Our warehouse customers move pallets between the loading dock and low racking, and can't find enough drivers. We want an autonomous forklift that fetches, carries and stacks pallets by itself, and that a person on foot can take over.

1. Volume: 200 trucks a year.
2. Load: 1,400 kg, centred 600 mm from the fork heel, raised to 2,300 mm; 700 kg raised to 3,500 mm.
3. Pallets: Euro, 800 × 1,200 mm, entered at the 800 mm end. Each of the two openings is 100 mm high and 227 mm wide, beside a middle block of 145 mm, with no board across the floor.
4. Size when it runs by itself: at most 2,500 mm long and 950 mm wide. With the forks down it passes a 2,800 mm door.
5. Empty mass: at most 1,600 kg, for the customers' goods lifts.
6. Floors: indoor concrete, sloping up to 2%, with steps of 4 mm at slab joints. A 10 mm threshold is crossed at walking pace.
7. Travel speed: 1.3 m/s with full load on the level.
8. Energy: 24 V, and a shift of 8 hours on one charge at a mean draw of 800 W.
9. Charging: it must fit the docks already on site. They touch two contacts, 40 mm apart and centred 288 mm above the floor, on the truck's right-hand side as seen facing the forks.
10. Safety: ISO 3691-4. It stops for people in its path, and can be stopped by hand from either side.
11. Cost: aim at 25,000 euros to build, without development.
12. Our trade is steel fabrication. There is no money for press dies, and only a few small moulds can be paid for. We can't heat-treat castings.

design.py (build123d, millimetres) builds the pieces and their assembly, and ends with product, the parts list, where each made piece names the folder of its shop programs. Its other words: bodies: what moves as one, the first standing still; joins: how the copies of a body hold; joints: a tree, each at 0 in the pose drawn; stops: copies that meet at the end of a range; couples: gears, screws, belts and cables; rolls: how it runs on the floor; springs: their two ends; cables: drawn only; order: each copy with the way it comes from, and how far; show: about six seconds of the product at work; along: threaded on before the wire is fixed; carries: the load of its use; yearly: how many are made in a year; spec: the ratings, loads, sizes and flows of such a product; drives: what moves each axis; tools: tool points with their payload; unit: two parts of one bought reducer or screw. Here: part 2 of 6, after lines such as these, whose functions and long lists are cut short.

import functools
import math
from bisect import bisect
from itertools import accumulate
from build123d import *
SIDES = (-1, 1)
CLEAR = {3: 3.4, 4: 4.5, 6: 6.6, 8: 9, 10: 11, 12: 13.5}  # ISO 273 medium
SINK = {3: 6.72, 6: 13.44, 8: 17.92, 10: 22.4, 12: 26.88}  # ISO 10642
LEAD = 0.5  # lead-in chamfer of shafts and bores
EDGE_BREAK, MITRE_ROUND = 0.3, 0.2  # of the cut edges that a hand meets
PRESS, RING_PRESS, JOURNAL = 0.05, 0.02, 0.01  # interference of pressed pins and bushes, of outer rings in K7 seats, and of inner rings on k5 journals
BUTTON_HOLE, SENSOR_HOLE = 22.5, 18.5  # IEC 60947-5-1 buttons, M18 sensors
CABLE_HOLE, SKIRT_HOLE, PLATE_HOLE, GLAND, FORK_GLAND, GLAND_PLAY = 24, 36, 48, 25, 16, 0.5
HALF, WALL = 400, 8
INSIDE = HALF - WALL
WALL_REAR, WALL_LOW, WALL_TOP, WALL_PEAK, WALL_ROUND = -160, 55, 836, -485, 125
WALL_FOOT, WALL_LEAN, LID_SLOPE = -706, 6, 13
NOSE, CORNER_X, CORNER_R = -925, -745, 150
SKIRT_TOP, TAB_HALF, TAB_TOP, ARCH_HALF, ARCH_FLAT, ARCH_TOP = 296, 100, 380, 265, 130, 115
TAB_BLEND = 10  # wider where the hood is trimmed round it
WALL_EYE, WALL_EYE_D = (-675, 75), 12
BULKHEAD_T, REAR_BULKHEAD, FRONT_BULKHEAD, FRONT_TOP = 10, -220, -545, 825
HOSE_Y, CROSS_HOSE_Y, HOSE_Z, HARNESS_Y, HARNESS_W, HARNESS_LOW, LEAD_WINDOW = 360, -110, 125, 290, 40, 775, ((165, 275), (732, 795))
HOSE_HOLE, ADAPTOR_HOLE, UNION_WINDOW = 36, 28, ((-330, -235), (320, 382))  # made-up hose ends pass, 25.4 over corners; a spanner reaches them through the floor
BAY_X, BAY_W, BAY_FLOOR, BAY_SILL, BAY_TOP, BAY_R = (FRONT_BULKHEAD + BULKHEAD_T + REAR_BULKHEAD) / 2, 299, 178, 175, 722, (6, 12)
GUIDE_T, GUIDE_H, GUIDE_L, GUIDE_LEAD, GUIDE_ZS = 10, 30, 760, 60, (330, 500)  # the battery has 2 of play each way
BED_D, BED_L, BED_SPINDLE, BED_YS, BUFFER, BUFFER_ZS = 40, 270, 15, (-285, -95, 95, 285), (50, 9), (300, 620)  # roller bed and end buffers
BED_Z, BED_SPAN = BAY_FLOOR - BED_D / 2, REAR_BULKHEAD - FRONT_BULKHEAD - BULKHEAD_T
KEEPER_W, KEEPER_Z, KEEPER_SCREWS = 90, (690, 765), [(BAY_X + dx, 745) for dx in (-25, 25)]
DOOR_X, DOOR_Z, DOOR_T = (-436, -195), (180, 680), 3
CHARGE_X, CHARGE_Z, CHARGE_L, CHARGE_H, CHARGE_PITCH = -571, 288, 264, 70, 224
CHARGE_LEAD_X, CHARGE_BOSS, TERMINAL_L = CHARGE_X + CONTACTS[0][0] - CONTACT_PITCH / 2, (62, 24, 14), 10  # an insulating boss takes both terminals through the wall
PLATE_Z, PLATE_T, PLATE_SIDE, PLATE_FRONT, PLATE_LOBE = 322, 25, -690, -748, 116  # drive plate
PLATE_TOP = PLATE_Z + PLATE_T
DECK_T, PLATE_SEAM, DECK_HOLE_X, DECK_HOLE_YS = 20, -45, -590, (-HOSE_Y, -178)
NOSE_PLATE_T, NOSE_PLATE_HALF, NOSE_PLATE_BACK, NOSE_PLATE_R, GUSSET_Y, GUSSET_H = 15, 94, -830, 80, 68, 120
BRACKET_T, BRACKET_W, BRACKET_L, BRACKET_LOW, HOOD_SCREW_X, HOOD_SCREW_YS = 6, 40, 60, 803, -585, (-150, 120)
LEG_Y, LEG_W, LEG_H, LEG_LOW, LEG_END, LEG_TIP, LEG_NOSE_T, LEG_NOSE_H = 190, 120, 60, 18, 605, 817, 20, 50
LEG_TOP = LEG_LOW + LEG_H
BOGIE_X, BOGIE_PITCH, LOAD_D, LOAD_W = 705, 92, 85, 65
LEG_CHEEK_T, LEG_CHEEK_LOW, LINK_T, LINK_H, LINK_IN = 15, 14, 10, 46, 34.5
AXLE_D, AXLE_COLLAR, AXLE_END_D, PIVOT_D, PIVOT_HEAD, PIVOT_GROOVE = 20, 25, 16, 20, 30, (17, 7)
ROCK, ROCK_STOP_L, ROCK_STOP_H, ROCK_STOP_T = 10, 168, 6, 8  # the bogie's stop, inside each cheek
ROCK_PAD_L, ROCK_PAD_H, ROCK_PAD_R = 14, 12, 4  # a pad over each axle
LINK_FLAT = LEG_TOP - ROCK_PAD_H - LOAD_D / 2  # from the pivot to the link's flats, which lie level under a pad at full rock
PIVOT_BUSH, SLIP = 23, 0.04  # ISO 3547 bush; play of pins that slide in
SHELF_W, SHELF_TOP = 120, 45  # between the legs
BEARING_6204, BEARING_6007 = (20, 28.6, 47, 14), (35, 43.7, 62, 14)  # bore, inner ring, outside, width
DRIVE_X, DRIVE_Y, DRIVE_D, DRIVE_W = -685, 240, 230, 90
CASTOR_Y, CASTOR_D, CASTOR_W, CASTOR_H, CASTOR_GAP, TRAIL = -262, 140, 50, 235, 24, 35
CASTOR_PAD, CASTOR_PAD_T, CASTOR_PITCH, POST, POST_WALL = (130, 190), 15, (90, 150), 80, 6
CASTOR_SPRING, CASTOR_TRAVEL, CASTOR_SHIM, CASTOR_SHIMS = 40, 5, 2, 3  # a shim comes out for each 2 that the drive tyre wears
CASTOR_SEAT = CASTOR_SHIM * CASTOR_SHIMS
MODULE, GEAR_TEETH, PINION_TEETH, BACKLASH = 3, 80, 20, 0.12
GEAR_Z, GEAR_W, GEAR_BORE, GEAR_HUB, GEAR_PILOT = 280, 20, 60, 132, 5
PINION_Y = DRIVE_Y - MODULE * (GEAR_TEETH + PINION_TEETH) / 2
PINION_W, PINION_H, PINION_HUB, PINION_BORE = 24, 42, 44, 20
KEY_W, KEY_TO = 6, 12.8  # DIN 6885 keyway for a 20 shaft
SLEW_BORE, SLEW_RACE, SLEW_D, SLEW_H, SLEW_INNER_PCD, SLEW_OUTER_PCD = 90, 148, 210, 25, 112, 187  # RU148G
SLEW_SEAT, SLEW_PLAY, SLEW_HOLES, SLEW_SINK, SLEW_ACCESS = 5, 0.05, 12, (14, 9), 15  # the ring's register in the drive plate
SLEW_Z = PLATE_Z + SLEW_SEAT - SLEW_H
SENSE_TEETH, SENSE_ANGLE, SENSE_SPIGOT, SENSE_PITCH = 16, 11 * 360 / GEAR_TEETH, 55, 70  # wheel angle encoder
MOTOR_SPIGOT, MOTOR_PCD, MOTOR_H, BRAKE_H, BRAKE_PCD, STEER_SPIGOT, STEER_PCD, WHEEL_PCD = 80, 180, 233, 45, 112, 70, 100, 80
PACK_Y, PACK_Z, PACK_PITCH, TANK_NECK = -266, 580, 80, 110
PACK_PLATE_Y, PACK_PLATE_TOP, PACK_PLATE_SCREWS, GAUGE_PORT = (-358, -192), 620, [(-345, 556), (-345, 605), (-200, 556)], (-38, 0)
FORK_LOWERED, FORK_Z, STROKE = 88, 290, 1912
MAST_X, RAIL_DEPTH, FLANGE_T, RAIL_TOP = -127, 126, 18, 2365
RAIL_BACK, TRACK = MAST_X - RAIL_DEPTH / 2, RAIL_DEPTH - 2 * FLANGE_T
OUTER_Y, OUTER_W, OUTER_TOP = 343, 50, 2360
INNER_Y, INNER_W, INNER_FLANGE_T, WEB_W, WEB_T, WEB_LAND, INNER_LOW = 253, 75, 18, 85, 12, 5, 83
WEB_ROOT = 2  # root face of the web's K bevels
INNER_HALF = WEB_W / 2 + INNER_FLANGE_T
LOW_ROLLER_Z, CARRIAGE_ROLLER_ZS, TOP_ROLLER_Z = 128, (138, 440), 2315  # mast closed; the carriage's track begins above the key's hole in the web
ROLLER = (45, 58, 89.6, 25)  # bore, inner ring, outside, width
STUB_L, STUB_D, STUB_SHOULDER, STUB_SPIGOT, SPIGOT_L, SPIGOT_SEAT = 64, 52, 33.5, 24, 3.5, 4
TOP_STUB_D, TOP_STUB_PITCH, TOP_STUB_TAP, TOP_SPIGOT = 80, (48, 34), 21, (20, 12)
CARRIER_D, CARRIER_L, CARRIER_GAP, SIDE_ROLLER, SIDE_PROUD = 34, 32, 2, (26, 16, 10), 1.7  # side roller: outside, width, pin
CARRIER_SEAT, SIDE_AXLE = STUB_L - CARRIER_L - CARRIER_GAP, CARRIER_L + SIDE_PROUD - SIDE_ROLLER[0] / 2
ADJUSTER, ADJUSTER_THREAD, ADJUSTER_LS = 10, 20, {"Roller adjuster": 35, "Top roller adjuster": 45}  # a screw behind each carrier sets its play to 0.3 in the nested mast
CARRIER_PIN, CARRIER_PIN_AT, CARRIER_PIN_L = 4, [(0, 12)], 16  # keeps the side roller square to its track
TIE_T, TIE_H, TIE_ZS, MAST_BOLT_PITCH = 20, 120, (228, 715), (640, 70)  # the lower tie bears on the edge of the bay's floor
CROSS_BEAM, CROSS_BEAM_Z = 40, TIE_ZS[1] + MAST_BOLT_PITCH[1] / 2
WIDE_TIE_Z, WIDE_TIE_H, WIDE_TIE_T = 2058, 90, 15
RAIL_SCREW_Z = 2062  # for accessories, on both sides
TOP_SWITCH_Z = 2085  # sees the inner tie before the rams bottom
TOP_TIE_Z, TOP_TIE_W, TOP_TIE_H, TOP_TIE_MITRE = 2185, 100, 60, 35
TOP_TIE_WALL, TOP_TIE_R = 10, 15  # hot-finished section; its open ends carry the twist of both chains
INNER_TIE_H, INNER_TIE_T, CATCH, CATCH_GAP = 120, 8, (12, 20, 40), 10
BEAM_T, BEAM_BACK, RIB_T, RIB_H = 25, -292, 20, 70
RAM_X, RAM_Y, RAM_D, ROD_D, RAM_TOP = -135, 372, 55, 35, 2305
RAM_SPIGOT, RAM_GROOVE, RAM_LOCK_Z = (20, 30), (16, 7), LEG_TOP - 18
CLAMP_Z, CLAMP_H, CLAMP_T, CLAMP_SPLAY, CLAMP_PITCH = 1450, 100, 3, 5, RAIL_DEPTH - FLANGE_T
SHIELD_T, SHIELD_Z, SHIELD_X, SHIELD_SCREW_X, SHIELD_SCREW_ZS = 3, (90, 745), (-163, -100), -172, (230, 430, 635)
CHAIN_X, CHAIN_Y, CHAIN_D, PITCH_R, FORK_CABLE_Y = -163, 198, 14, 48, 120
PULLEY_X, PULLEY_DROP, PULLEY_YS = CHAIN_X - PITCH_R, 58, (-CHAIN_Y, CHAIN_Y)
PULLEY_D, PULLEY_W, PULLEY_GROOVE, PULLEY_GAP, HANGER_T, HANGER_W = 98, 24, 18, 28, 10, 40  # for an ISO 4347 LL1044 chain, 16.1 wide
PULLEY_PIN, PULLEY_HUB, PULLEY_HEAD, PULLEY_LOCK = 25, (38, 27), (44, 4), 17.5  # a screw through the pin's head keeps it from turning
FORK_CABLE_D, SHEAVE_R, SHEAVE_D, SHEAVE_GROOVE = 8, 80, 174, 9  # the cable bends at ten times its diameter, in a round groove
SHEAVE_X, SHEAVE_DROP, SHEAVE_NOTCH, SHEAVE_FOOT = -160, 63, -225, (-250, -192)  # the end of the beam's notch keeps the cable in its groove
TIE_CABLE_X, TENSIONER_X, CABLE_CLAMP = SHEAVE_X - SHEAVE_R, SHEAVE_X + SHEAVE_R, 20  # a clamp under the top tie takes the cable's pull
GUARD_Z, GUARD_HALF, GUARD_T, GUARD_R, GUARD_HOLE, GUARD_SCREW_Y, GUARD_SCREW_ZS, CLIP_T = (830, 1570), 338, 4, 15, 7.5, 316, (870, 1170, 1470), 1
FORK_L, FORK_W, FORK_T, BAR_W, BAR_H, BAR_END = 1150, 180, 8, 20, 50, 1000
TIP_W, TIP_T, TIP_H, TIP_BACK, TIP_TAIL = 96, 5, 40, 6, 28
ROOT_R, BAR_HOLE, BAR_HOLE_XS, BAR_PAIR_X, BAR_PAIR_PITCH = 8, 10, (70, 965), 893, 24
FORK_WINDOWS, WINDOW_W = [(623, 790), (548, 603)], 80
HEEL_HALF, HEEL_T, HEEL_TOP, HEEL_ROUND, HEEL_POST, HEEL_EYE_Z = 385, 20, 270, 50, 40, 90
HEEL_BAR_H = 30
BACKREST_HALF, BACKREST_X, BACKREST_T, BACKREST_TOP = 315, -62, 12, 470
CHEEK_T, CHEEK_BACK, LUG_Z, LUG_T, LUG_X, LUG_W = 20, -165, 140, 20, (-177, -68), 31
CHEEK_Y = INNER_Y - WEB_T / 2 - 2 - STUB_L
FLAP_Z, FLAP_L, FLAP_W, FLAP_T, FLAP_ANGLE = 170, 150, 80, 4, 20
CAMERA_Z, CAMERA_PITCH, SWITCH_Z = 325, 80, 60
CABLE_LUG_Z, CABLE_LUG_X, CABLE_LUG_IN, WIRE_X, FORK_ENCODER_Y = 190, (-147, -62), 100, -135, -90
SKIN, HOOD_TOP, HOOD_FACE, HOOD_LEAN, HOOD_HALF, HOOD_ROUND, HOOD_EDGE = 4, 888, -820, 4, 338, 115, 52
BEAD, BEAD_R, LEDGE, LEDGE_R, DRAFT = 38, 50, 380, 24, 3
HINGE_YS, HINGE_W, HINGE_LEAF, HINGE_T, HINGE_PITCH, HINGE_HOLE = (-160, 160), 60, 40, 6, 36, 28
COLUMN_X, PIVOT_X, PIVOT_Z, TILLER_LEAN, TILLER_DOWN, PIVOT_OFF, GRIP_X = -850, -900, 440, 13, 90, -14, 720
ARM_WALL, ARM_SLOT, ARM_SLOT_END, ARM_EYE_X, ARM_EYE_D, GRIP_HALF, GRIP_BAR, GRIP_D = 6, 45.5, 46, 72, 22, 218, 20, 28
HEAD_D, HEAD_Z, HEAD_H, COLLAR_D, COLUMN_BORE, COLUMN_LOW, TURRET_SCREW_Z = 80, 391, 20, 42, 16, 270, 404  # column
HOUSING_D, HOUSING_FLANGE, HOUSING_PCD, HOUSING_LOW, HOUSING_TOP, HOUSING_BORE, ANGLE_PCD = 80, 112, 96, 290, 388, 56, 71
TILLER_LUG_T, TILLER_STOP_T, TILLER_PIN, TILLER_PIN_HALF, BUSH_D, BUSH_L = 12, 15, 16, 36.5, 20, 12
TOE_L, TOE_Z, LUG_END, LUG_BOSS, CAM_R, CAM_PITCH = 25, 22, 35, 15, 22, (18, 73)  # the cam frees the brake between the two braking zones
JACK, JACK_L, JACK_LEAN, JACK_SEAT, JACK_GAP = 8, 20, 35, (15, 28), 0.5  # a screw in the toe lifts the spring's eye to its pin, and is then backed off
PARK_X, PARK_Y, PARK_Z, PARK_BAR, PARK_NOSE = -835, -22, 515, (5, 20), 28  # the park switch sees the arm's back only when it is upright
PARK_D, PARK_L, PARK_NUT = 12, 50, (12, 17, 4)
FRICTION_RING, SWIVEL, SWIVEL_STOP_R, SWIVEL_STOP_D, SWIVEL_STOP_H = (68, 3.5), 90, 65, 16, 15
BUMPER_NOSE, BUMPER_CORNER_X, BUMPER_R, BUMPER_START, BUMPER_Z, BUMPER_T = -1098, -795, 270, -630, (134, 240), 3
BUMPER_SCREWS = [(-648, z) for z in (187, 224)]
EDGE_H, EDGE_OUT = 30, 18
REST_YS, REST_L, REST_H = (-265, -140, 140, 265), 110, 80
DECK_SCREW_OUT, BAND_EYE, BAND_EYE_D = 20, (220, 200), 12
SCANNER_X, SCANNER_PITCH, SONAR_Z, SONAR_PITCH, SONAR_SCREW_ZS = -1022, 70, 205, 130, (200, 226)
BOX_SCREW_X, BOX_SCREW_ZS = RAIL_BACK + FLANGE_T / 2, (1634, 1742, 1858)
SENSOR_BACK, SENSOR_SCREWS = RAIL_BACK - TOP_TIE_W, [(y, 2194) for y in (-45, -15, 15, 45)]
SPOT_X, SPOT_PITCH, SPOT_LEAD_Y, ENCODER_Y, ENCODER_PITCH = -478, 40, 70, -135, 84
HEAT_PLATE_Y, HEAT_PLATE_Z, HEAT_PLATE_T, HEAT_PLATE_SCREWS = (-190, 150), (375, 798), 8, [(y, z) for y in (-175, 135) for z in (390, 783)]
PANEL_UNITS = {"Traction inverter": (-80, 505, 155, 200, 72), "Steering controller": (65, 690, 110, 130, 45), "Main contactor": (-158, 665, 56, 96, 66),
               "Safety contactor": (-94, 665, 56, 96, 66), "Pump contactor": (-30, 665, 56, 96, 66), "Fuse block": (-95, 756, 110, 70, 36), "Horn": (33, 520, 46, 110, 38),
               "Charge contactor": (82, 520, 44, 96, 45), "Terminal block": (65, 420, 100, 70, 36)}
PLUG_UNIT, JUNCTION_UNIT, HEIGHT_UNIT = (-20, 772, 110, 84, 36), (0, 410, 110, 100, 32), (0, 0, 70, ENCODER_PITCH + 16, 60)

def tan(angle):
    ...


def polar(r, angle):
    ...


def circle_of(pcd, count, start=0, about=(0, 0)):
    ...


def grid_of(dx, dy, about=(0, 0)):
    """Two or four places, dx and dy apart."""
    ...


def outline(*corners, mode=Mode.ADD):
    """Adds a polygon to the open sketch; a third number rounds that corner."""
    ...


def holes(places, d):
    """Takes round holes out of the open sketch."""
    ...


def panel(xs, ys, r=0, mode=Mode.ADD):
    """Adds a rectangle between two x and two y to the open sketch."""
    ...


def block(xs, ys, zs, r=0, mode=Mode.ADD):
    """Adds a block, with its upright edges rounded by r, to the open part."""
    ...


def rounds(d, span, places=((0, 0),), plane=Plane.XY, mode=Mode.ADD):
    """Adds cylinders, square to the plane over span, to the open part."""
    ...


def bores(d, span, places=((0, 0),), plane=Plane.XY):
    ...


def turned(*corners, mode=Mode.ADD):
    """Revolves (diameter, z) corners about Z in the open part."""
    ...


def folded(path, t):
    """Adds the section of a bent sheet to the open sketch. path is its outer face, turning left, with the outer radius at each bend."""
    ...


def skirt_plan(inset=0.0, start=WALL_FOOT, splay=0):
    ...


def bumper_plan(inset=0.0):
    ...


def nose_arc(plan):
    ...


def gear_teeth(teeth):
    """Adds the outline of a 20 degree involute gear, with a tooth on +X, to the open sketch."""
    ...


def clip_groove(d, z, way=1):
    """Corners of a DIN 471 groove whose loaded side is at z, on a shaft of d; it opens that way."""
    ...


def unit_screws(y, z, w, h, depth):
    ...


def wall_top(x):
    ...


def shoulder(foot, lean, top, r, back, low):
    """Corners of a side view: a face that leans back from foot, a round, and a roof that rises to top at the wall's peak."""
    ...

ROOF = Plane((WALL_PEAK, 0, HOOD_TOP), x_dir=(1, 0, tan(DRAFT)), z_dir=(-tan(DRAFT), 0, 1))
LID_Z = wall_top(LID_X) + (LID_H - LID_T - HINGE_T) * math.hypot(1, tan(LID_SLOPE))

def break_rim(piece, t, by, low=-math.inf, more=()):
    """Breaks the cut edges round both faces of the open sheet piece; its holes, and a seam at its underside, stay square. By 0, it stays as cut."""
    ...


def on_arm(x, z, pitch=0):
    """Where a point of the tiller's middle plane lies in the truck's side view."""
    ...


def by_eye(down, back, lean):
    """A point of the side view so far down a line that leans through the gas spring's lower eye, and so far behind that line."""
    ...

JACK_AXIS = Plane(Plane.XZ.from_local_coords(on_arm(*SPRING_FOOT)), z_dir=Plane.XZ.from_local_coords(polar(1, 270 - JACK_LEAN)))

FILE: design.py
def tiller_toe_blank():
    end = [on_arm(x, z, TILLER_DOWN) for x, z in ((ARM_SLOT_END, TOE_Z + TILLER_STOP_T), (ARM_SLOT_END, TOE_Z))]
    near, far = JACK_SEAT
    with BuildPart() as blank:
        with BuildSketch(Plane.XZ):
            outline(*end, *[by_eye(down, back, JACK_LEAN) for down, back in ((near, -13), (near, JACK), (far, JACK), (far, -JACK))])
        extrude(amount=TILLER_STOP_T / 2, both=True)
    return blank.part


def make_tiller_toe():
    """Lies between the lugs; the end of the arm's slot meets it when lowered."""
    with BuildPart() as toe:
        add(tiller_toe_blank())
        bores(JACK, JACK_SEAT, plane=JACK_AXIS)
    return toe.part


def make_park_bracket():
    t, w = PARK_BAR
    with BuildPart() as bracket:
        block((0, t), (-w / 2, w / 2), (HEAD_Z + HEAD_H, PARK_Z + PARK_D))
        bores(PARK_D + GLAND_PLAY, (0, t), [(0, PARK_Z)], Plane.YZ)
    return bracket.part


def make_swivel_stop():
    with BuildPart() as stop:
        rounds(SWIVEL_STOP_D, (0, SWIVEL_STOP_H))
    return stop.part


def make_tiller_pin():
    d, end = TILLER_PIN - 0.04, TILLER_PIN_HALF + 4
    with BuildPart() as pin:
        turned((0, -end), (d - 2 * LEAD, -end), (d, LEAD - end), *clip_groove(d, -TILLER_PIN_HALF, -1), *clip_groove(d, TILLER_PIN_HALF), (d, end - LEAD), (d - 2 * LEAD, end), (0, end))
    return pin.part


# ---------------------------------------------------------------- chassis
def side_wall():
    """Adds the outline and the screw holes that both walls share to the open sketch."""
    outline((WALL_REAR, LEG_TOP), (REAR_BULKHEAD, LEG_TOP), (REAR_BULKHEAD, WALL_LOW), (WALL_FOOT, WALL_LOW),
            *shoulder(WALL_FOOT, WALL_LEAN, WALL_TOP, WALL_ROUND, WALL_PEAK, SKIRT_TOP), (WALL_REAR, wall_top(WALL_REAR), 20))
    holes([(SHIELD_SCREW_X, z) for z in SHIELD_SCREW_ZS], 6)
    holes(BUMPER_SCREWS, 8)
    holes([WALL_EYE], WALL_EYE_D)


def make_right_wall():
    with BuildPart() as wall:
        with BuildSketch(Plane.XZ):
            side_wall()
            holes(grid_of(CHARGE_PITCH, 0, (CHARGE_X, CHARGE_Z)), 6)
            with Locations((CHARGE_LEAD_X, CHARGE_Z)):
                SlotOverall(CHARGE_BOSS[0] + 1, CHARGE_BOSS[1] + 1, rotation=90, mode=Mode.SUBTRACT)
        extrude(amount=WALL)
    return wall.part


def make_left_wall():
    with BuildPart() as wall:
        with BuildSketch(Plane.XZ):
            side_wall()
            outline(*[(BAY_X + side * BAY_W / 2, *corner) for side in SIDES for corner in ((BAY_SILL, BAY_R[0]), (BAY_TOP, BAY_R[1]))[::side]], mode=Mode.SUBTRACT)
            holes(KEEPER_SCREWS, CLEAR[8])
        extrude(amount=WALL)
    return wall.part


def make_side_cover(broken=EDGE_BREAK):
    with BuildPart() as door:
        with BuildSketch(Plane.XZ):
            panel(DOOR_X, DOOR_Z, 10)
        extrude(amount=DOOR_T)
        break_rim(door, DOOR_T, broken)
    return door.part


def make_bay_keeper():
    with BuildPart() as keeper:
        with BuildSketch(Plane.XZ):
            panel((BAY_X - KEEPER_W / 2, BAY_X + KEEPER_W / 2), KEEPER_Z, 15)
            holes(KEEPER_SCREWS, 8)
        extrude(amount=WALL)
    return keeper.part


def radial(*corners):
    """A front view (y, z) drawn in toward the axis of the skirt's wide arc, so that its edges stand square to the plate."""
    r = nose_arc(skirt_plan()).radius
    with BuildPart(mode=Mode.PRIVATE) as wedge:
        for deep in (-10, 70):
            with BuildSketch(Plane.YZ.offset(NOSE + deep)):
                outline(*[(y * (r - deep) / r, *rest) for y, *rest in corners])
        loft(ruled=True)
    return wedge.part


def make_skirt(broken=EDGE_BREAK):
    tab = [(2 * TAB_HALF, SKIRT_TOP - 10), (2 * TAB_HALF, SKIRT_TOP), (TAB_HALF, SKIRT_TOP, TAB_BLEND), (TAB_HALF, TAB_TOP)]
    with BuildPart() as skirt:
        with BuildSketch(Plane.XY.offset(WALL_LOW)):
            add(skirt_plan())
            add(skirt_plan(WALL), mode=Mode.SUBTRACT)
        extrude(amount=TAB_TOP - WALL_LOW)
        with BuildPart(mode=Mode.SUBTRACT):
            block((NOSE - 5, WALL_FOOT), (-HALF - 5, HALF + 5), (SKIRT_TOP, TAB_TOP))
            add(radial(*tab, *[(-y, *rest) for y, *rest in tab[::-1]]), mode=Mode.SUBTRACT)
        add(radial((-ARCH_HALF, WALL_LOW - 1), (ARCH_HALF, WALL_LOW - 1), (ARCH_FLAT, ARCH_TOP), (-ARCH_FLAT, ARCH_TOP)), mode=Mode.SUBTRACT)
        bores(SKIRT_HOLE, (NOSE - 1, NOSE + 2 * WALL), [(0, SONAR_Z)], Plane.YZ)
        break_rim(skirt, WALL, broken)
    return skirt.part


MAST_BOLTS = [p for z in TIE_ZS for p in grid_of(*MAST_BOLT_PITCH, (0, z))]
BEAM_BOLTS = grid_of(MAST_BOLT_PITCH[0], 0, (0, CROSS_BEAM_Z))
HINGE_SCREWS = [p for y in HINGE_YS for p in grid_of(HINGE_PITCH, 0, (y, LID_Z - HINGE_HOLE))]
BED_SCREWS = [(y, BED_Z) for y in BED_YS]


def make_rear_bulkhead():
    edge, top = wall_top(REAR_BULKHEAD) - 5, LID_Z - 5
    half = [(INSIDE, LEG_TOP), (INSIDE, edge), (OUTER_Y, top)]
    with BuildPart() as bulkhead:
        with BuildSketch(Plane.YZ):
            outline(*half, *[(-y, *rest) for y, *rest in half[::-1]])
            panel((HARNESS_Y - HARNESS_W / 2, HARNESS_Y + HARNESS_W / 2), (HARNESS_LOW, top + 20), 10, Mode.SUBTRACT)
            holes(MAST_BOLTS, CLEAR[12])
            holes(HINGE_SCREWS, CLEAR[6])
            holes(grid_of(2 * RAM_Y, 0, (0, HOSE_Z)), ADAPTOR_HOLE)
            holes(BED_SCREWS, CLEAR[8])
        extrude(amount=BULKHEAD_T)
    return bulkhead.part


def make_cross_beam():
    """Spans the bay over the battery, and leads the pull of the mast's upper tie into both walls."""
    with BuildPart() as beam:
        block((-CROSS_BEAM, 0), (-INSIDE, INSIDE), (CROSS_BEAM_Z - CROSS_BEAM / 2, CROSS_BEAM_Z + CROSS_BEAM / 2))
        bores(CLEAR[12], (-CROSS_BEAM, 0), BEAM_BOLTS, Plane.YZ)
    return beam.part


def make_front_bulkhead():
    with BuildPart() as bulkhead:
        with BuildSketch(Plane.YZ):
            panel((-INSIDE, INSIDE), (LEG_TOP, FRONT_TOP))
            panel(*LEAD_WINDOW, 15, Mode.SUBTRACT)
            holes([(-HOSE_Y, HOSE_Z), (CROSS_HOSE_Y, HOSE_Z)], HOSE_HOLE)
            holes(BED_SCREWS, CLEAR[8])
            holes(HEAT_PLATE_SCREWS + PACK_PLATE_SCREWS + unit_screws(*PLUG_UNIT), 6)
        extrude(amount=BULKHEAD_T)
    return bulkhead.part


def make_bay_floor():
    with BuildPart() as floor:
        with BuildSketch():
            panel((FRONT_BULKHEAD + BULKHEAD_T, REAR_BULKHEAD), (-INSIDE, INSIDE))
            with Locations(*[(BAY_X, y) for y in BED_YS]):
                RectangleRounded(BED_L + 8, BED_D + 4, 4, mode=Mode.SUBTRACT)
            for side in SIDES:
                panel(UNION_WINDOW[0], [side * y for y in UNION_WINDOW[1]], 10, Mode.SUBTRACT)
        extrude(amount=-WALL)
    return floor.part


def make_battery_guide():
    end, lead = GUIDE_L / 2, GUIDE_T * tan(GUIDE_LEAD)
    with BuildPart() as guide:
        with BuildSketch():
            outline((0, -end), (GUIDE_T, lead - end), (GUIDE_T, end - lead), (0, end))
        extrude(amount=GUIDE_H / 2, both=True)
    return guide.part


def make_pack_plate():
    """Screwed to the power pack on the bench; it stands on the deck while its own screws go in."""
    with BuildPart() as plate:
        with BuildSketch(Plane.YZ):
            panel(PACK_PLATE_Y, (PLATE_TOP, PACK_PLATE_TOP), 8)
            holes(PACK_PLATE_SCREWS, CLEAR[6])
        extrude(amount=-WALL)
        with Locations(*[Plane((0, y, z), z_dir=(1, 0, 0)) for y, z in grid_of(PACK_PITCH, 0, (PACK_Y, PACK_Z))]):
            CounterSinkHole(CLEAR[8] / 2, SINK[8] / 2, WALL, 90)
    return plate.part


def make_encoder_shelf():
    half = LEG_Y - LEG_W / 2
    with BuildPart() as shelf:
        block((-SHELF_W / 2, SHELF_W / 2), (-half, half), (-WALL, 0))
        bores(6, (-WALL, 0), grid_of(ENCODER_PITCH, 0, (0, FORK_ENCODER_Y)))
    return shelf.part


def make_hood_bracket():
    def under_roof(x):
        return x, HOOD_TOP - SKIN + (x - WALL_PEAK) * tan(DRAFT)

    with BuildPart() as bracket:
        with BuildSketch(Plane.XZ):
            folded([(FRONT_BULKHEAD, BRACKET_LOW), (*under_roof(FRONT_BULKHEAD), 2 * BRACKET_T), under_roof(FRONT_BULKHEAD - BRACKET_L)], BRACKET_T)
        extrude(amount=BRACKET_W / 2, both=True)
        bores(6, (-15, 0), [(HOOD_SCREW_X - WALL_PEAK, 0)], ROOF)
    return bracket.part


SLEW_SCREWS, GEAR_SCREWS = circle_of(SLEW_OUTER_PCD, SLEW_HOLES, 180 / SLEW_HOLES), circle_of(SLEW_INNER_PCD, SLEW_HOLES // 2)
SENSE_AXIS = polar(MODULE * (GEAR_TEETH + SENSE_TEETH) / 2, SENSE_ANGLE)
SENSE_SCREWS = circle_of(SENSE_PITCH, 2, SENSE_ANGLE + 90, SENSE_AXIS)
MOTOR_SCREWS = [polar(MOTOR_PCD / 2, a) for a in (30, 150, 210, 330)]
STEER_SCREWS = circle_of(STEER_PCD, 4, 45, (0, PINION_Y - DRIVE_Y))


def drive_plate_blank():
    """Its origin lies on the steering axis."""
    back, side, front = (x - DRIVE_X for x in (FRONT_BULKHEAD, PLATE_SIDE, PLATE_FRONT))
    left, right = INSIDE - DRIVE_Y, PLATE_SEAM - DRIVE_Y
    with BuildPart() as plate:
        with BuildSketch():
            outline((back, right), (back, left), (side, left), (-PLATE_LOBE, 70, 60), (-PLATE_LOBE, -70, 60), (front, -PLATE_LOBE, 20), (front, right))
            holes([(0, 0)], MOTOR_SPIGOT)
            holes([(0, PINION_Y - DRIVE_Y)], STEER_SPIGOT)
            holes([SENSE_AXIS], SENSE_SPIGOT)
            holes(GEAR_SCREWS, SLEW_ACCESS)
            holes(SLEW_SCREWS + MOTOR_SCREWS + STEER_SCREWS, 8)
            holes([(DECK_HOLE_X - DRIVE_X, -DRIVE_Y)], PLATE_HOLE)
        extrude(amount=PLATE_T)
        bores(4, (PLATE_T - 8, PLATE_T), SENSE_SCREWS)
    return plate.part


def make_drive_plate():
    seat = SLEW_D + SLEW_PLAY
    with BuildPart() as plate:
        add(drive_plate_blank())
        turned((0, 0), (seat + 2 * LEAD, 0), (seat, LEAD), (seat, SLEW_SEAT), (0, SLEW_SEAT), mode=Mode.SUBTRACT)
    return plate.part


def make_castor_deck():
    with BuildPart() as deck:
        with BuildSketch():
            outline((FRONT_BULKHEAD, -INSIDE), (FRONT_BULKHEAD, PLATE_SEAM), (PLATE_FRONT, PLATE_SEAM), (PLATE_FRONT, 60 - INSIDE, 20), (PLATE_SIDE, -INSIDE))
            holes([(DECK_HOLE_X, y) for y in DECK_HOLE_YS], HOSE_HOLE)
        extrude(amount=DECK_T)
    return deck.part


def box_tube(w, h, wall, r=None):
    """Adds a hollow section to the open sketch."""
    r = r or 2 * wall
    RectangleRounded(w, h, r)
    RectangleRounded(w - 2 * wall, h - 2 * wall, r - wall, mode=Mode.SUBTRACT)


def make_castor_post():
    with BuildPart() as post:
        with BuildSketch():
            box_tube(POST, POST, POST_WALL)
        extrude(amount=PLATE_TOP - DECK_T - CASTOR_H - CASTOR_SEAT - CASTOR_PAD_T)
    return post.part


def make_castor_pad():
    with BuildPart() as pad:
        with BuildSketch():
            RectangleRounded(*CASTOR_PAD, 15)
            holes(grid_of(*CASTOR_PITCH), 12)
            holes([(0, 0)], CABLE_HOLE)
        extrude(amount=CASTOR_PAD_T)
    return pad.part


def make_castor_shim():
    with BuildPart() as shim:
        with BuildSketch():
            RectangleRounded(*CASTOR_PAD, 15)
            holes(grid_of(*CASTOR_PITCH), CLEAR[12])
        extrude(amount=CASTOR_SHIM)
    return shim.part


def make_nose_plate():
    with BuildPart() as plate:
        with BuildSketch():
            panel((NOSE, NOSE_PLATE_BACK), (-NOSE_PLATE_HALF, NOSE_PLATE_HALF), 5)
            with Locations((COLUMN_X, 0)):
                Circle(NOSE_PLATE_R)
            add(skirt_plan(WALL), mode=Mode.INTERSECT)
            holes([(COLUMN_X, 0)], HOUSING_D + 0.5)
            holes(circle_of(HOUSING_PCD, 4, 45, (COLUMN_X, 0)), 6)
        extrude(amount=-NOSE_PLATE_T)
    return plate.part


def make_nose_gusset():
    with BuildPart() as gusset:
        with BuildSketch(Plane.XZ):
            outline((0, 0), (NOSE_PLATE_R, 0), (NOSE_PLATE_R, -15), (15, -GUSSET_H), (0, -GUSSET_H))
        extrude(amount=WALL / 2, both=True)
    return gusset.part


def make_outrigger():
    with BuildPart() as leg:
        block((FRONT_BULKHEAD, LEG_END), (-LEG_W / 2, LEG_W / 2), (0, LEG_H))
    return leg.part


def make_outrigger_cheek():
    tip = LEG_TIP - LEG_NOSE_T
    with BuildPart() as cheek:
        with BuildSketch(Plane.XZ):
            outline((LEG_END, LEG_LOW), (BOGIE_X - 50, LEG_CHEEK_LOW), (BOGIE_X + 50, LEG_CHEEK_LOW), (tip, LEG_TOP - LEG_NOSE_H), (tip, LEG_TOP), (LEG_END, LEG_TOP))
            holes([(BOGIE_X, LOAD_D / 2)], PIVOT_D)
        extrude(amount=LEG_CHEEK_T / 2, both=True)
        bores(6, (LOAD_D / 2, LEG_TOP), [(BOGIE_X, 0)])
    return cheek.part


def make_bogie_stop():
    """Welded to the cheek along the top, 2 deep and dressed flush, and by 4 mm fillets below that end 2 above the pads' faces."""
    end, near = ROCK_STOP_L / 2, BOGIE_PITCH / 2
    far = near + ROCK_PAD_L
    half = [(near, -ROCK_STOP_H, ROCK_PAD_R), (near, -ROCK_PAD_H), (far, -ROCK_PAD_H), (far, -ROCK_STOP_H, ROCK_PAD_R), (end, -ROCK_STOP_H), (end, 0)]
    with BuildPart() as stop:
        with BuildSketch(Plane.XZ):
            outline(*half, *[(-x, *rest) for x, *rest in half[::-1]])
        extrude(amount=ROCK_STOP_T / 2, both=True)
    return stop.part


def make_outrigger_nose():
    with BuildPart() as nose:
        with BuildSketch():
            outline((0, -LEG_W / 2), (LEG_NOSE_T, LEG_NOSE_T - LEG_W / 2), (LEG_NOSE_T, LEG_W / 2 - LEG_NOSE_T), (0, LEG_W / 2))
        extrude(amount=LEG_NOSE_H)
    return nose.part


@functools.cache
def make_left_mast_seat():
    with BuildPart() as seat:
        block((REAR_BULKHEAD, REAR_BULKHEAD + LEG_W), (LEG_Y + LEG_W / 2, HALF), (LEG_LOW, LEG_TOP))
        bores(RAM_SPIGOT[0], (LEG_LOW, LEG_TOP), [(RAM_X, RAM_Y)])
        bores(6, (-HALF, -RAM_Y), [(RAM_X, RAM_LOCK_Z)], Plane.XZ)
    return seat.part


def make_right_mast_seat():
    with BuildPart() as seat:
        add(make_left_mast_seat())
        mirror(about=Plane.XZ, mode=Mode.REPLACE)
    return seat.part


def make_bogie_link():
    """Both edges have the flats for the stop, so it goes in either way up."""
    crown = LINK_FLAT / math.cos(math.radians(ROCK))
    reach = crown / tan(ROCK)
    with BuildPart() as link:
        with BuildSketch():
            SlotCenterToCenter(BOGIE_PITCH, LINK_H)
            outline((reach, 0), (0, crown), (-reach, 0), (0, -crown), mode=Mode.INTERSECT)
            holes([(0, 0)], PIVOT_BUSH)
            holes(grid_of(BOGIE_PITCH, 0), AXLE_END_D)
        extrude(amount=LINK_T)
        for end in SIDES:
            bores(6, (end * BOGIE_PITCH / 2, end * BOGIE_PITCH), [(0, LINK_T / 2)], Plane.YZ)
    return link.part


def make_wheel_axle():
    collar, end, d = LOAD_W / 2 - BEARING_6204[3], LINK_IN + LINK_T - 0.5, AXLE_END_D - SLIP
    half = [(AXLE_COLLAR, collar), (AXLE_D + JOURNAL, collar), (AXLE_D + JOURNAL, LINK_IN - LEAD), (AXLE_D - 2 * LEAD, LINK_IN), (d, LINK_IN), (d, end - LEAD),
            (d - 2 * LEAD, end), (0, end)]
    with BuildPart() as axle:
        turned(*half, *[(d, -z) for d, z in half[::-1]])
    return axle.part


def make_bogie_pin():
    end, run, (groove, width) = LEG_W / 2 - LINK_IN, PIVOT_D - 0.06, PIVOT_GROOVE
    near, far = ((LEG_CHEEK_T + side * width) / 2 for side in SIDES)
    with BuildPart() as pin:
        turned((0, -3), (PIVOT_HEAD - 2, -3), (PIVOT_HEAD, -2), (PIVOT_HEAD, 0), (run, 0), (run, near), (groove, near), (groove, far), (run, far),
               (run, end - LEAD), (run - 2 * LEAD, end), (0, end))
    return pin.part


def gear_blank():
    tip, hub, pilot = MODULE * (GEAR_TEETH + 2), SLEW_Z - GEAR_Z, SLEW_BORE - 0.06
    with BuildPart() as blank:
        turned((GEAR_BORE, LEAD), (GEAR_BORE + 2 * LEAD, 0), (tip, 0), (tip, GEAR_W), (GEAR_HUB, GEAR_W), (GEAR_HUB, hub), (pilot, hub),
               (pilot, hub + GEAR_PILOT - 1), (pilot - 2, hub + GEAR_PILOT), (GEAR_BORE, hub + GEAR_PILOT))
    return blank.part


def make_steering_gear():
    with BuildPart() as gear:
        add(gear_blank())
        with BuildSketch():
            Circle(MODULE * GEAR_TEETH)
            with BuildSketch(mode=Mode.SUBTRACT):
                gear_teeth(GEAR_TEETH)
        extrude(amount=GEAR_W, mode=Mode.SUBTRACT)
        bores(CLEAR[8], (0, 2 * GEAR_W), GEAR_SCREWS)
    return gear.part

def pinion_blank():
    tip = MODULE * (PINION_TEETH + 2)
    with BuildPart() as blank:
        turned((PINION_BORE, 0), (tip, 0), (tip, PINION_W), (PINION_HUB, PINION_W), (PINION_HUB, PINION_H - 1), (PINION_HUB - 2, PINION_H),
               (PINION_BORE + 2 * LEAD, PINION_H), (PINION_BORE, PINION_H - LEAD))
    return blank.part


def make_steering_pinion():
    with BuildPart() as pinion:
        add(pinion_blank())
        with BuildSketch():
            Circle(MODULE * PINION_TEETH)
            with BuildSketch(mode=Mode.SUBTRACT):
                gear_teeth(PINION_TEETH)
        extrude(amount=PINION_W, mode=Mode.SUBTRACT)
        block((0, KEY_TO), (-KEY_W / 2, KEY_W / 2), (0, PINION_H), mode=Mode.SUBTRACT)
    return pinion.part


def make_controller_panel():
    with BuildPart() as plate:
        with BuildSketch(Plane.YZ):
            panel(HEAT_PLATE_Y, HEAT_PLATE_Z, 8)
            holes(HEAT_PLATE_SCREWS, CLEAR[6])
            holes([p for unit in PANEL_UNITS.values() for p in unit_screws(*unit)], 6)
        extrude(amount=-HEAT_PLATE_T)
    return plate.part


# ---------------------------------------------------------------- bumper
def on_band(along, z):
    """The bumper's outer face, so far to the left along its wide arc."""
    r = nose_arc(bumper_plan()).radius
    way = Vector(*polar(1, 180 - math.degrees(along / r)), 0)
    return Plane(Vector(BUMPER_NOSE + r, 0, z) + way * r, z_dir=way)


SONAR_SCREWS = [on_band(side * SONAR_PITCH / 2, z) for side in SIDES for z in SONAR_SCREW_ZS]
SKIRT_R = nose_arc(skirt_plan()).radius
RESTS = [Pos(NOSE + SKIRT_R, 0, BUMPER_Z[1] - BUMPER_T) * Rot(0, 0, math.degrees(y / SKIRT_R)) * Pos(-SKIRT_R, 0, 0) for y in REST_YS]
DECK_SCREWS = [rest * Pos(-DECK_SCREW_OUT, 0, BUMPER_T) for rest in RESTS]


def make_bumper_band(broken=EDGE_BREAK):
    with BuildPart() as band:
        with BuildSketch(Plane.XY.offset(BUMPER_Z[0])):
            add(bumper_plan())
            add(bumper_plan(BUMPER_T), mode=Mode.SUBTRACT)
        extrude(amount=BUMPER_Z[1] - BUMPER_Z[0])
        bores(CLEAR[8], (-2 * HALF, 2 * HALF), BUMPER_SCREWS, Plane.XZ)
        bores(SENSOR_HOLE, (BUMPER_NOSE - 1, BUMPER_NOSE + 10), [(0, SONAR_Z)], Plane.YZ)
        bores(CLEAR[8], (BUMPER_NOSE - 1, BUMPER_NOSE + 10), [(0, BUMPER_Z[0] + EDGE_H / 2)], Plane.YZ)
        for plane in SONAR_SCREWS:
            bores(CLEAR[4], (-10, 1), plane=plane)
        bores(BAND_EYE_D, (-10, 1), plane=on_band(*BAND_EYE))
        break_rim(band, BUMPER_T, broken)
    return band.part


def make_bumper_rest():
    with BuildPart() as rest:
        with BuildSketch(Plane.XZ):
            outline((0, 0), (-REST_L, 0, 5), (-REST_L, -20), (-15, -REST_H), (0, -REST_H))
        extrude(amount=WALL / 2, both=True)
        bores(4, (-9, 0), [(-DECK_SCREW_OUT, 0)])
    return rest.part


def make_bumper_deck():
    with BuildPart() as deck:
        with BuildSketch():
            add(bumper_plan(BUMPER_T))
            add(skirt_plan(-1), mode=Mode.SUBTRACT)
            panel((BUMPER_CORNER_X - 5, 0), (-2 * HALF, 2 * HALF), mode=Mode.SUBTRACT)
            holes(grid_of(0, SCANNER_PITCH, (SCANNER_X, 0)), CLEAR[6])
            holes([(screw.position.X, screw.position.Y) for screw in DECK_SCREWS], CLEAR[4])
        extrude(amount=-BUMPER_T)
    return deck.part


# ---------------------------------------------------------------- mast
@functools.cache
def make_left_outer_rail():
    """Its origin lies in the middle of the web's outer face, at floor level."""
    with BuildPart() as rail:
        with BuildSketch(Plane.XY.offset(LEG_TOP)):
            panel((-RAIL_DEPTH / 2, RAIL_DEPTH / 2), (-OUTER_W, 0))
            panel((-TRACK / 2, TRACK / 2), (-OUTER_W, -FLANGE_T), mode=Mode.SUBTRACT)
        extrude(amount=OUTER_TOP - LEG_TOP)
        with BuildSketch(Plane.XZ), Locations((0, OUTER_TOP)):
            SlotCenterToCenter(2 * (OUTER_TOP - TOP_ROLLER_Z), TOP_SPIGOT[0], rotation=90)
        extrude(amount=FLANGE_T, mode=Mode.SUBTRACT)
        with Locations(*[Plane((x, 0, z), z_dir=(0, 1, 0)) for x, z in grid_of(*TOP_STUB_PITCH, (0, TOP_ROLLER_Z))]):
            CounterSinkHole(CLEAR[10] / 2, SINK[10] / 2, FLANGE_T, 90)
        bores(6, (0, 14), [(BOX_SCREW_X - MAST_X, z) for z in (*BOX_SCREW_ZS, RAIL_SCREW_Z)] + grid_of(CLAMP_PITCH, 0, (0, CLAMP_Z)), Plane.XZ)
        bores(6, (-RAIL_DEPTH / 2, 12.5 - RAIL_DEPTH / 2), [(GUARD_SCREW_Y - OUTER_Y, z) for z in GUARD_SCREW_ZS], Plane.YZ)
    return rail.part


def make_right_outer_rail():
    with BuildPart() as rail:
        add(make_left_outer_rail())
        mirror(about=Plane.XZ, mode=Mode.REPLACE)
    return rail.part


def make_mast_tie():
    with BuildPart() as tie:
        block((-TIE_T, 0), (-OUTER_Y, OUTER_Y), (-TIE_H / 2, TIE_H / 2))
        bores(12, (-TIE_T, 0), grid_of(*MAST_BOLT_PITCH), Plane.YZ)
    return tie.part


def make_wide_tie():
    with BuildPart() as tie:
        block((-WIDE_TIE_T, 0), (-OUTER_Y, OUTER_Y), (-WIDE_TIE_H / 2, WIDE_TIE_H / 2))
        bores(18, (-WIDE_TIE_T, 0), [(ENCODER_Y, TOP_SWITCH_Z - WIDE_TIE_Z)], Plane.YZ)
    return tie.part


def make_top_tie():
    middle = RAIL_BACK - TOP_TIE_W / 2
    with BuildPart() as tie:
        with BuildSketch(Plane.XZ):
            box_tube(TOP_TIE_W, TOP_TIE_H, TOP_TIE_WALL, TOP_TIE_R)
        extrude(amount=OUTER_Y, both=True)
        for side in SIDES:
            split(bisect_by=Plane((TOP_TIE_W / 2, side * OUTER_Y, 0), z_dir=(tan(TOP_TIE_MITRE), -side, 0)))
        ends = tie.faces().sort_by(Axis.Y)
        fillet(ends[0].edges() + ends[-1].edges(), MITRE_ROUND)
        bores(CLEAR[12], (-TOP_TIE_H, TOP_TIE_H), grid_of(0, 2 * CHAIN_Y, (PULLEY_X - PITCH_R - middle, 0)))
        for d, wall in ((CABLE_HOLE, TOP_TIE_H), (CABLE_CLAMP, -TOP_TIE_H)):
            bores(d, (0, wall), [(TIE_CABLE_X - middle, FORK_CABLE_Y)])
        bores(6, (0, TOP_TIE_H), grid_of(0, ENCODER_PITCH, (0, ENCODER_Y)))
        bores(6, (-TOP_TIE_W, 0), [(y, z - TOP_TIE_Z) for y, z in SENSOR_SCREWS], Plane.YZ)
    return tie.part


def make_inner_web():
    """Both edges have a K bevel and are welded right through, with a fillet on each side. The stub's seat is blind, so only the hole for the adjuster's key breaks the track behind it."""
    bevel = (WEB_T - WEB_ROOT) / 2
    with BuildPart() as web:
        block((-WEB_W / 2, WEB_W / 2), (-WEB_T / 2, WEB_T / 2), (INNER_LOW, RAIL_TOP))
        chamfer(web.edges().filter_by(Axis.Z), bevel)
        bores(STUB_SPIGOT, (-WEB_T / 2, SPIGOT_SEAT - WEB_T / 2), [(0, LOW_ROLLER_Z)], Plane.XZ)
        bores(CLEAR[ADJUSTER], (-WEB_T, WEB_T), [(0, LOW_ROLLER_Z)], Plane.XZ)
    return web.part


def make_inner_flange():
    """Its origin lies in the middle of the web."""
    with BuildPart() as flange:
        with BuildSketch(Plane.XY.offset(INNER_LOW)):
            panel((WEB_W / 2, INNER_HALF), (-INNER_W / 2, INNER_W / 2))
            for side in SIDES:
                panel((0, TRACK / 2), (side * (WEB_T / 2 + WEB_LAND), side * INNER_W), mode=Mode.SUBTRACT)
        extrude(amount=RAIL_TOP - INNER_LOW)
    return flange.part


def make_inner_tie():
    with BuildPart() as tie:
        block((0, INNER_TIE_T), (INNER_W / 2 - INNER_Y, INNER_Y - INNER_W / 2), (0, INNER_TIE_H))
    return tie.part


def make_carriage_catch():
    """Meets the chain lug, so that slack chains cannot let the carriage run out at the top."""
    with BuildPart() as catch:
        block((-CATCH[0], 0), (-CATCH[1] / 2, CATCH[1] / 2), (0, CATCH[2]))
    return catch.part


def make_top_beam(broken=EDGE_BREAK):  # the notches for the carriage's upper rollers end over the webs, so the plate is whole from each rail to its ram
    edge, front = INNER_Y - INNER_W / 2, MAST_X + RAIL_DEPTH / 2
    half = [(BEAM_BACK, OUTER_Y - 20, 30), (RAM_X - 35, HALF, 25), (RAM_X + 35, HALF, 25), (front, OUTER_Y + 10, 15), (front, edge), (front - FLANGE_T, edge),
            (front - FLANGE_T, INNER_Y, 6), (RAIL_BACK + FLANGE_T, INNER_Y, 6), (RAIL_BACK + FLANGE_T, edge), (PULLEY_X + HANGER_W / 2 + 3, edge - FLANGE_T)]
    with BuildPart() as beam:
        with BuildSketch():
            outline(*half, *[(x, -y, *r) for x, y, *r in half[::-1]])
            panel((SHEAVE_NOTCH, SHEAVE_X), [FORK_CABLE_Y + side * PULLEY_GAP / 2 for side in SIDES], 8, Mode.SUBTRACT)
            holes(grid_of(0, 2 * RAM_Y, (RAM_X, 0)), CLEAR[12])
        extrude(amount=BEAM_T)
        break_rim(beam, BEAM_T, broken)
    return beam.part


def make_beam_rib(broken=EDGE_BREAK):
    half = [(OUTER_Y - 40, 0), (OUTER_Y - 40, -15), (INNER_Y - 10, -RIB_H, 40)]
    with BuildPart() as rib:
        with BuildSketch(Plane.YZ):
            outline(*half, *[(-y, *rest) for y, *rest in half[::-1]])
        extrude(amount=RIB_T)
        break_rim(rib, RIB_T, broken)
    return rib.part


def make_pulley_hanger():
    with BuildPart() as hanger:
        with BuildSketch(Plane.XZ):
            panel((-HANGER_W / 2, HANGER_W / 2), (0, PULLEY_DROP))
            with Locations((0, -4)):
                SlotOverall(HANGER_W + 8, HANGER_W, rotation=90)
            holes([(0, 0)], PULLEY_PIN)
            holes([(0, PULLEY_LOCK)], 4)
        extrude(amount=HANGER_T / 2, both=True)
    return hanger.part


def make_sheave_hanger():
    (back, front), r = (x - SHEAVE_X for x in SHEAVE_FOOT), PULLEY_HEAD[0] / 2 + 3
    with BuildPart() as hanger:
        with BuildSketch(Plane.XZ):
            outline((back, SHEAVE_DROP), (back, SHEAVE_DROP - 15), (-r / 2, -r, 15), (r, -r, 20), (r, r, 20), (front, SHEAVE_DROP))
            holes([(0, 0)], PULLEY_PIN)
            holes([(0, PULLEY_LOCK)], 4)
        extrude(amount=HANGER_T / 2, both=True)
    return hanger.part


def cable_pulley_blank():
    """Only its hub runs against the hangers."""
    half = [(SHEAVE_D, SHEAVE_GROOVE), (PULLEY_HUB[0], SHEAVE_GROOVE), (PULLEY_HUB[0], PULLEY_HUB[1] / 2), (PULLEY_PIN + 0.2, PULLEY_HUB[1] / 2)]
    with BuildPart() as blank:
        turned(*half, *[(d, -z) for d, z in half[::-1]])
    return blank.part


def make_cable_pulley():
    floor = SHEAVE_R - FORK_CABLE_D / 2
    with BuildPart() as pulley:
        add(cable_pulley_blank())
        with BuildSketch(Plane.XZ), Locations((SHEAVE_D / 2, 0)):
            SlotOverall(SHEAVE_D - 2 * floor, SHEAVE_GROOVE)
        revolve(axis=Axis.Z, mode=Mode.SUBTRACT)
    return pulley.part


def make_pulley_pin():
    d, half, (head, t) = PULLEY_PIN - SLIP, PULLEY_GAP / 2 + HANGER_T, PULLEY_HEAD
    with BuildPart() as pin:
        turned((0, -half - t), (head, -half - t), (head, -half), (d, -half), *clip_groove(d, half + 1), (d, half + 4), (d - 2, half + 5), (0, half + 5))
        bores(CLEAR[4], (-half - t, -half), [(0, PULLEY_LOCK)])
    return pin.part


def stub_journal():
    """Corners of a roller stub from its shoulder to the floor of the side roller's seat."""
    d, width = ROLLER[0] + JOURNAL, ROLLER[3]
    return [(STUB_D, STUB_SHOULDER), (d, STUB_SHOULDER), *clip_groove(d, STUB_SHOULDER + width), (d, STUB_L - LEAD), (d - 2 * LEAD, STUB_L),
            (CARRIER_D + 2 * LEAD, STUB_L), (CARRIER_D, STUB_L - LEAD), (CARRIER_D, CARRIER_SEAT), (0, CARRIER_SEAT)]


def adjuster_holes():
    """Cuts the adjuster's thread, the way to it from behind and the carrier pin's hole into the open stub."""
    bores(CLEAR[ADJUSTER], (-STUB_L, CARRIER_SEAT - ADJUSTER_THREAD))
    bores(ADJUSTER, (0, CARRIER_SEAT))
    bores(CARRIER_PIN, (CARRIER_SEAT - CARRIER_PIN_L / 2, CARRIER_SEAT), CARRIER_PIN_AT)


def roller_stub_blank():
    d = STUB_SPIGOT - 0.2
    with BuildPart() as blank:
        turned((0, -SPIGOT_L), (d - 2, -SPIGOT_L), (d, 1 - SPIGOT_L), (d, 0), (STUB_D, 0), *stub_journal())
    return blank.part


def make_roller_stub():
    with BuildPart() as stub:
        add(roller_stub_blank())
        adjuster_holes()
    return stub.part


def top_stub_blank():
    d, length, flange = TOP_SPIGOT[0] - 2 * SLIP, TOP_SPIGOT[1], STUB_SHOULDER - 2
    with BuildPart() as blank:
        turned((0, -length), (d - 2, -length), (d, 1 - length), (d, 0), (TOP_STUB_D - 2, 0), (TOP_STUB_D, 1), (TOP_STUB_D, flange), (STUB_D, flange), *stub_journal())
    return blank.part


def make_top_stub():
    """Its spigot drops into the rail's slot, which takes the roller's load."""
    with BuildPart() as stub:
        add(top_stub_blank())
        adjuster_holes()
        bores(10, (0, TOP_STUB_TAP), grid_of(*TOP_STUB_PITCH))
    return stub.part


def make_ram_clamp():
    """A strap round the ram, with the rail's outer face at y = 0."""
    centre, r, foot = Vector(RAM_X - MAST_X, RAM_Y - OUTER_Y), (RAM_D + CLAMP_T) / 2 + 0.2, CLAMP_T / 2
    ends = [centre + Vector(polar(r, 90 - side * (90 - CLAMP_SPLAY))) for side in SIDES]
    with BuildPart() as clamp:
        with BuildSketch():
            with BuildLine():
                for side, end in zip(SIDES, ends):
                    FilletPolyline(end, (end.X + side * (end.Y - foot) * tan(CLAMP_SPLAY), foot), (side * RAIL_DEPTH / 2, foot), radius=1.5 * CLAMP_T)
                ThreePointArc(ends[0], centre + Vector(0, r), ends[1])
            trace(line_width=CLAMP_T)
        extrude(amount=CLAMP_H / 2, both=True)
        bores(CLEAR[6], (-CLAMP_T, 0), grid_of(CLAMP_PITCH, 0), Plane.XZ)
    return clamp.part


@functools.cache
def make_left_ram_shield(broken=EDGE_BREAK):
    (back, front), outer = SHIELD_X, HALF + SHIELD_T
    with BuildPart() as shield:
        with BuildSketch(Plane.XY.offset(SHIELD_Z[0])):
            folded([(front, OUTER_Y + 2), (front, outer, 2 * SHIELD_T), (back, outer)], SHIELD_T)
        extrude(amount=SHIELD_Z[1] - SHIELD_Z[0])
        with BuildSketch(Plane.XZ.offset(-outer)):
            with Locations(*[(back, z) for z in SHIELD_SCREW_ZS]):
                SlotCenterToCenter(2 * (back - SHIELD_SCREW_X), 22)
            holes([(SHIELD_SCREW_X, z) for z in SHIELD_SCREW_ZS], CLEAR[6])
        extrude(amount=SHIELD_T)
        break_rim(shield, SHIELD_T, broken)
    return shield.part


def make_right_ram_shield(broken=EDGE_BREAK):
    with BuildPart() as shield:
        add(make_left_ram_shield(broken))
        mirror(about=Plane.XZ, mode=Mode.REPLACE)
    return shield.part


GUARD_SCREWS = [(side * GUARD_SCREW_Y, z) for side in SIDES for z in GUARD_SCREW_ZS]


def make_mast_guard():
    with BuildPart() as guard:
        with BuildSketch():
            panel((-GUARD_HALF, GUARD_HALF), GUARD_Z, GUARD_R)
            holes(GUARD_SCREWS, GUARD_HOLE)
        extrude(amount=GUARD_T)
    return guard.part


# ---------------------------------------------------------------- carriage and forks
def make_heel_plate():
    """Sits astride both forks, which run through under it."""
    low, gap = -FORK_T - BAR_H, FORK_W / 2 + 0.25
    with BuildPart() as plate:
        with BuildSketch(Plane.YZ):
            outline((-HEEL_HALF, low), (HEEL_HALF, low), (HEEL_HALF, HEEL_TOP, HEEL_ROUND), (-HEEL_HALF, HEEL_TOP, HEEL_ROUND))
            for side in SIDES:
                panel((side * LEG_Y - gap, side * LEG_Y + gap), (low, 0), mode=Mode.SUBTRACT)
            holes([(0, SWITCH_Z)], SENSOR_HOLE)
            holes(grid_of(HINGE_PITCH, 0, (0, FLAP_Z + HINGE_HOLE)), 6)
        extrude(amount=-HEEL_T)
    return plate.part


def make_heel_post():
    with BuildPart() as post:
        block((-HEEL_POST, 0), (-BAR_W / 2, BAR_W / 2), (-FORK_T - BAR_H, HEEL_TOP - HEEL_ROUND))
        bores(CLEAR[12], (-BAR_W, BAR_W), [(-HEEL_POST / 2, HEEL_EYE_Z)], Plane.XZ)
    return post.part


def make_heel_bar():
    """Joins a fork's two shanks and the tail of its plate to the cheek between them."""
    with BuildPart() as bar:
        block((-HEEL_POST, 0), (BAR_W - FORK_W / 2, FORK_W / 2 - BAR_W), (0, HEEL_BAR_H))
    return bar.part


def make_carriage_cheek():
    low, high = (z - FORK_LOWERED for z in CARRIAGE_ROLLER_ZS)
    bar_x, bar_z = -HEEL_T - HEEL_POST, HEEL_BAR_H
    with BuildPart() as cheek:
        with BuildSketch(Plane.XZ):
            outline((CHEEK_BACK, -FORK_T, 25), (bar_x, -FORK_T), (bar_x, bar_z), (-HEEL_T, bar_z), (-HEEL_T, HEEL_TOP), (BACKREST_X, HEEL_TOP), (BACKREST_X, BACKREST_TOP - 20),
                    (BACKREST_X - 25, BACKREST_TOP - 20), (CHEEK_BACK, high + 35, 25))
            holes([(MAST_X, low), (MAST_X, high)], STUB_SPIGOT)
        extrude(amount=CHEEK_T / 2, both=True)
    return cheek.part


def make_backrest(broken=EDGE_BREAK):
    with BuildPart() as backrest:
        with BuildSketch(Plane.YZ):
            panel((-BACKREST_HALF, BACKREST_HALF), (HEEL_TOP, BACKREST_TOP), 10)
            holes(grid_of(CAMERA_PITCH, 0, (0, CAMERA_Z)), CLEAR[6])
            holes([(0, CAMERA_Z)], CABLE_HOLE)
            holes(unit_screws(*JUNCTION_UNIT), 6)
        extrude(amount=BACKREST_T)
        break_rim(backrest, BACKREST_T, broken)
    return backrest.part


def make_chain_lug():
    with BuildPart() as lug:
        block(LUG_X, (CHEEK_Y, CHEEK_Y + LUG_W), (-LUG_T / 2, LUG_T / 2))
        bores(CLEAR[12], (-LUG_T, LUG_T), [(CHAIN_X, CHAIN_Y)])
    return lug.part


def make_cable_lug():
    """The left one holds the cable tensioner, the right one the end of the fork encoder's wire."""
    with BuildPart() as lug:
        with BuildSketch():
            panel(CABLE_LUG_X, (CABLE_LUG_IN, CHEEK_Y - CHEEK_T))
            holes([(TENSIONER_X, FORK_CABLE_Y)], SENSOR_HOLE)
            holes([(WIRE_X, FORK_CABLE_Y)], 6)
        extrude(amount=WALL / 2, both=True)
    return lug.part


def make_fork_plate(broken=EDGE_BREAK):
    tail, shoulder_x, between = -HEEL_T - HEEL_POST, ROOT_R - HEEL_T, FORK_W / 2 - BAR_W
    half = [(tail, between), (shoulder_x, between), (shoulder_x, FORK_W / 2), (BAR_END + TIP_TAIL, FORK_W / 2), (FORK_L, TIP_W / 2, 20)]
    with BuildPart() as plate:
        with BuildSketch():
            outline(*half, *[(x, -y, *r) for x, y, *r in half[::-1]])
            for window in FORK_WINDOWS:
                panel(window, (-WINDOW_W / 2, WINDOW_W / 2), 6, Mode.SUBTRACT)
        extrude(amount=-FORK_T)
        break_rim(plate, FORK_T, broken, more=[edge for face in plate.faces() for window in face.inner_wires() for edge in window.edges()])
    return plate.part
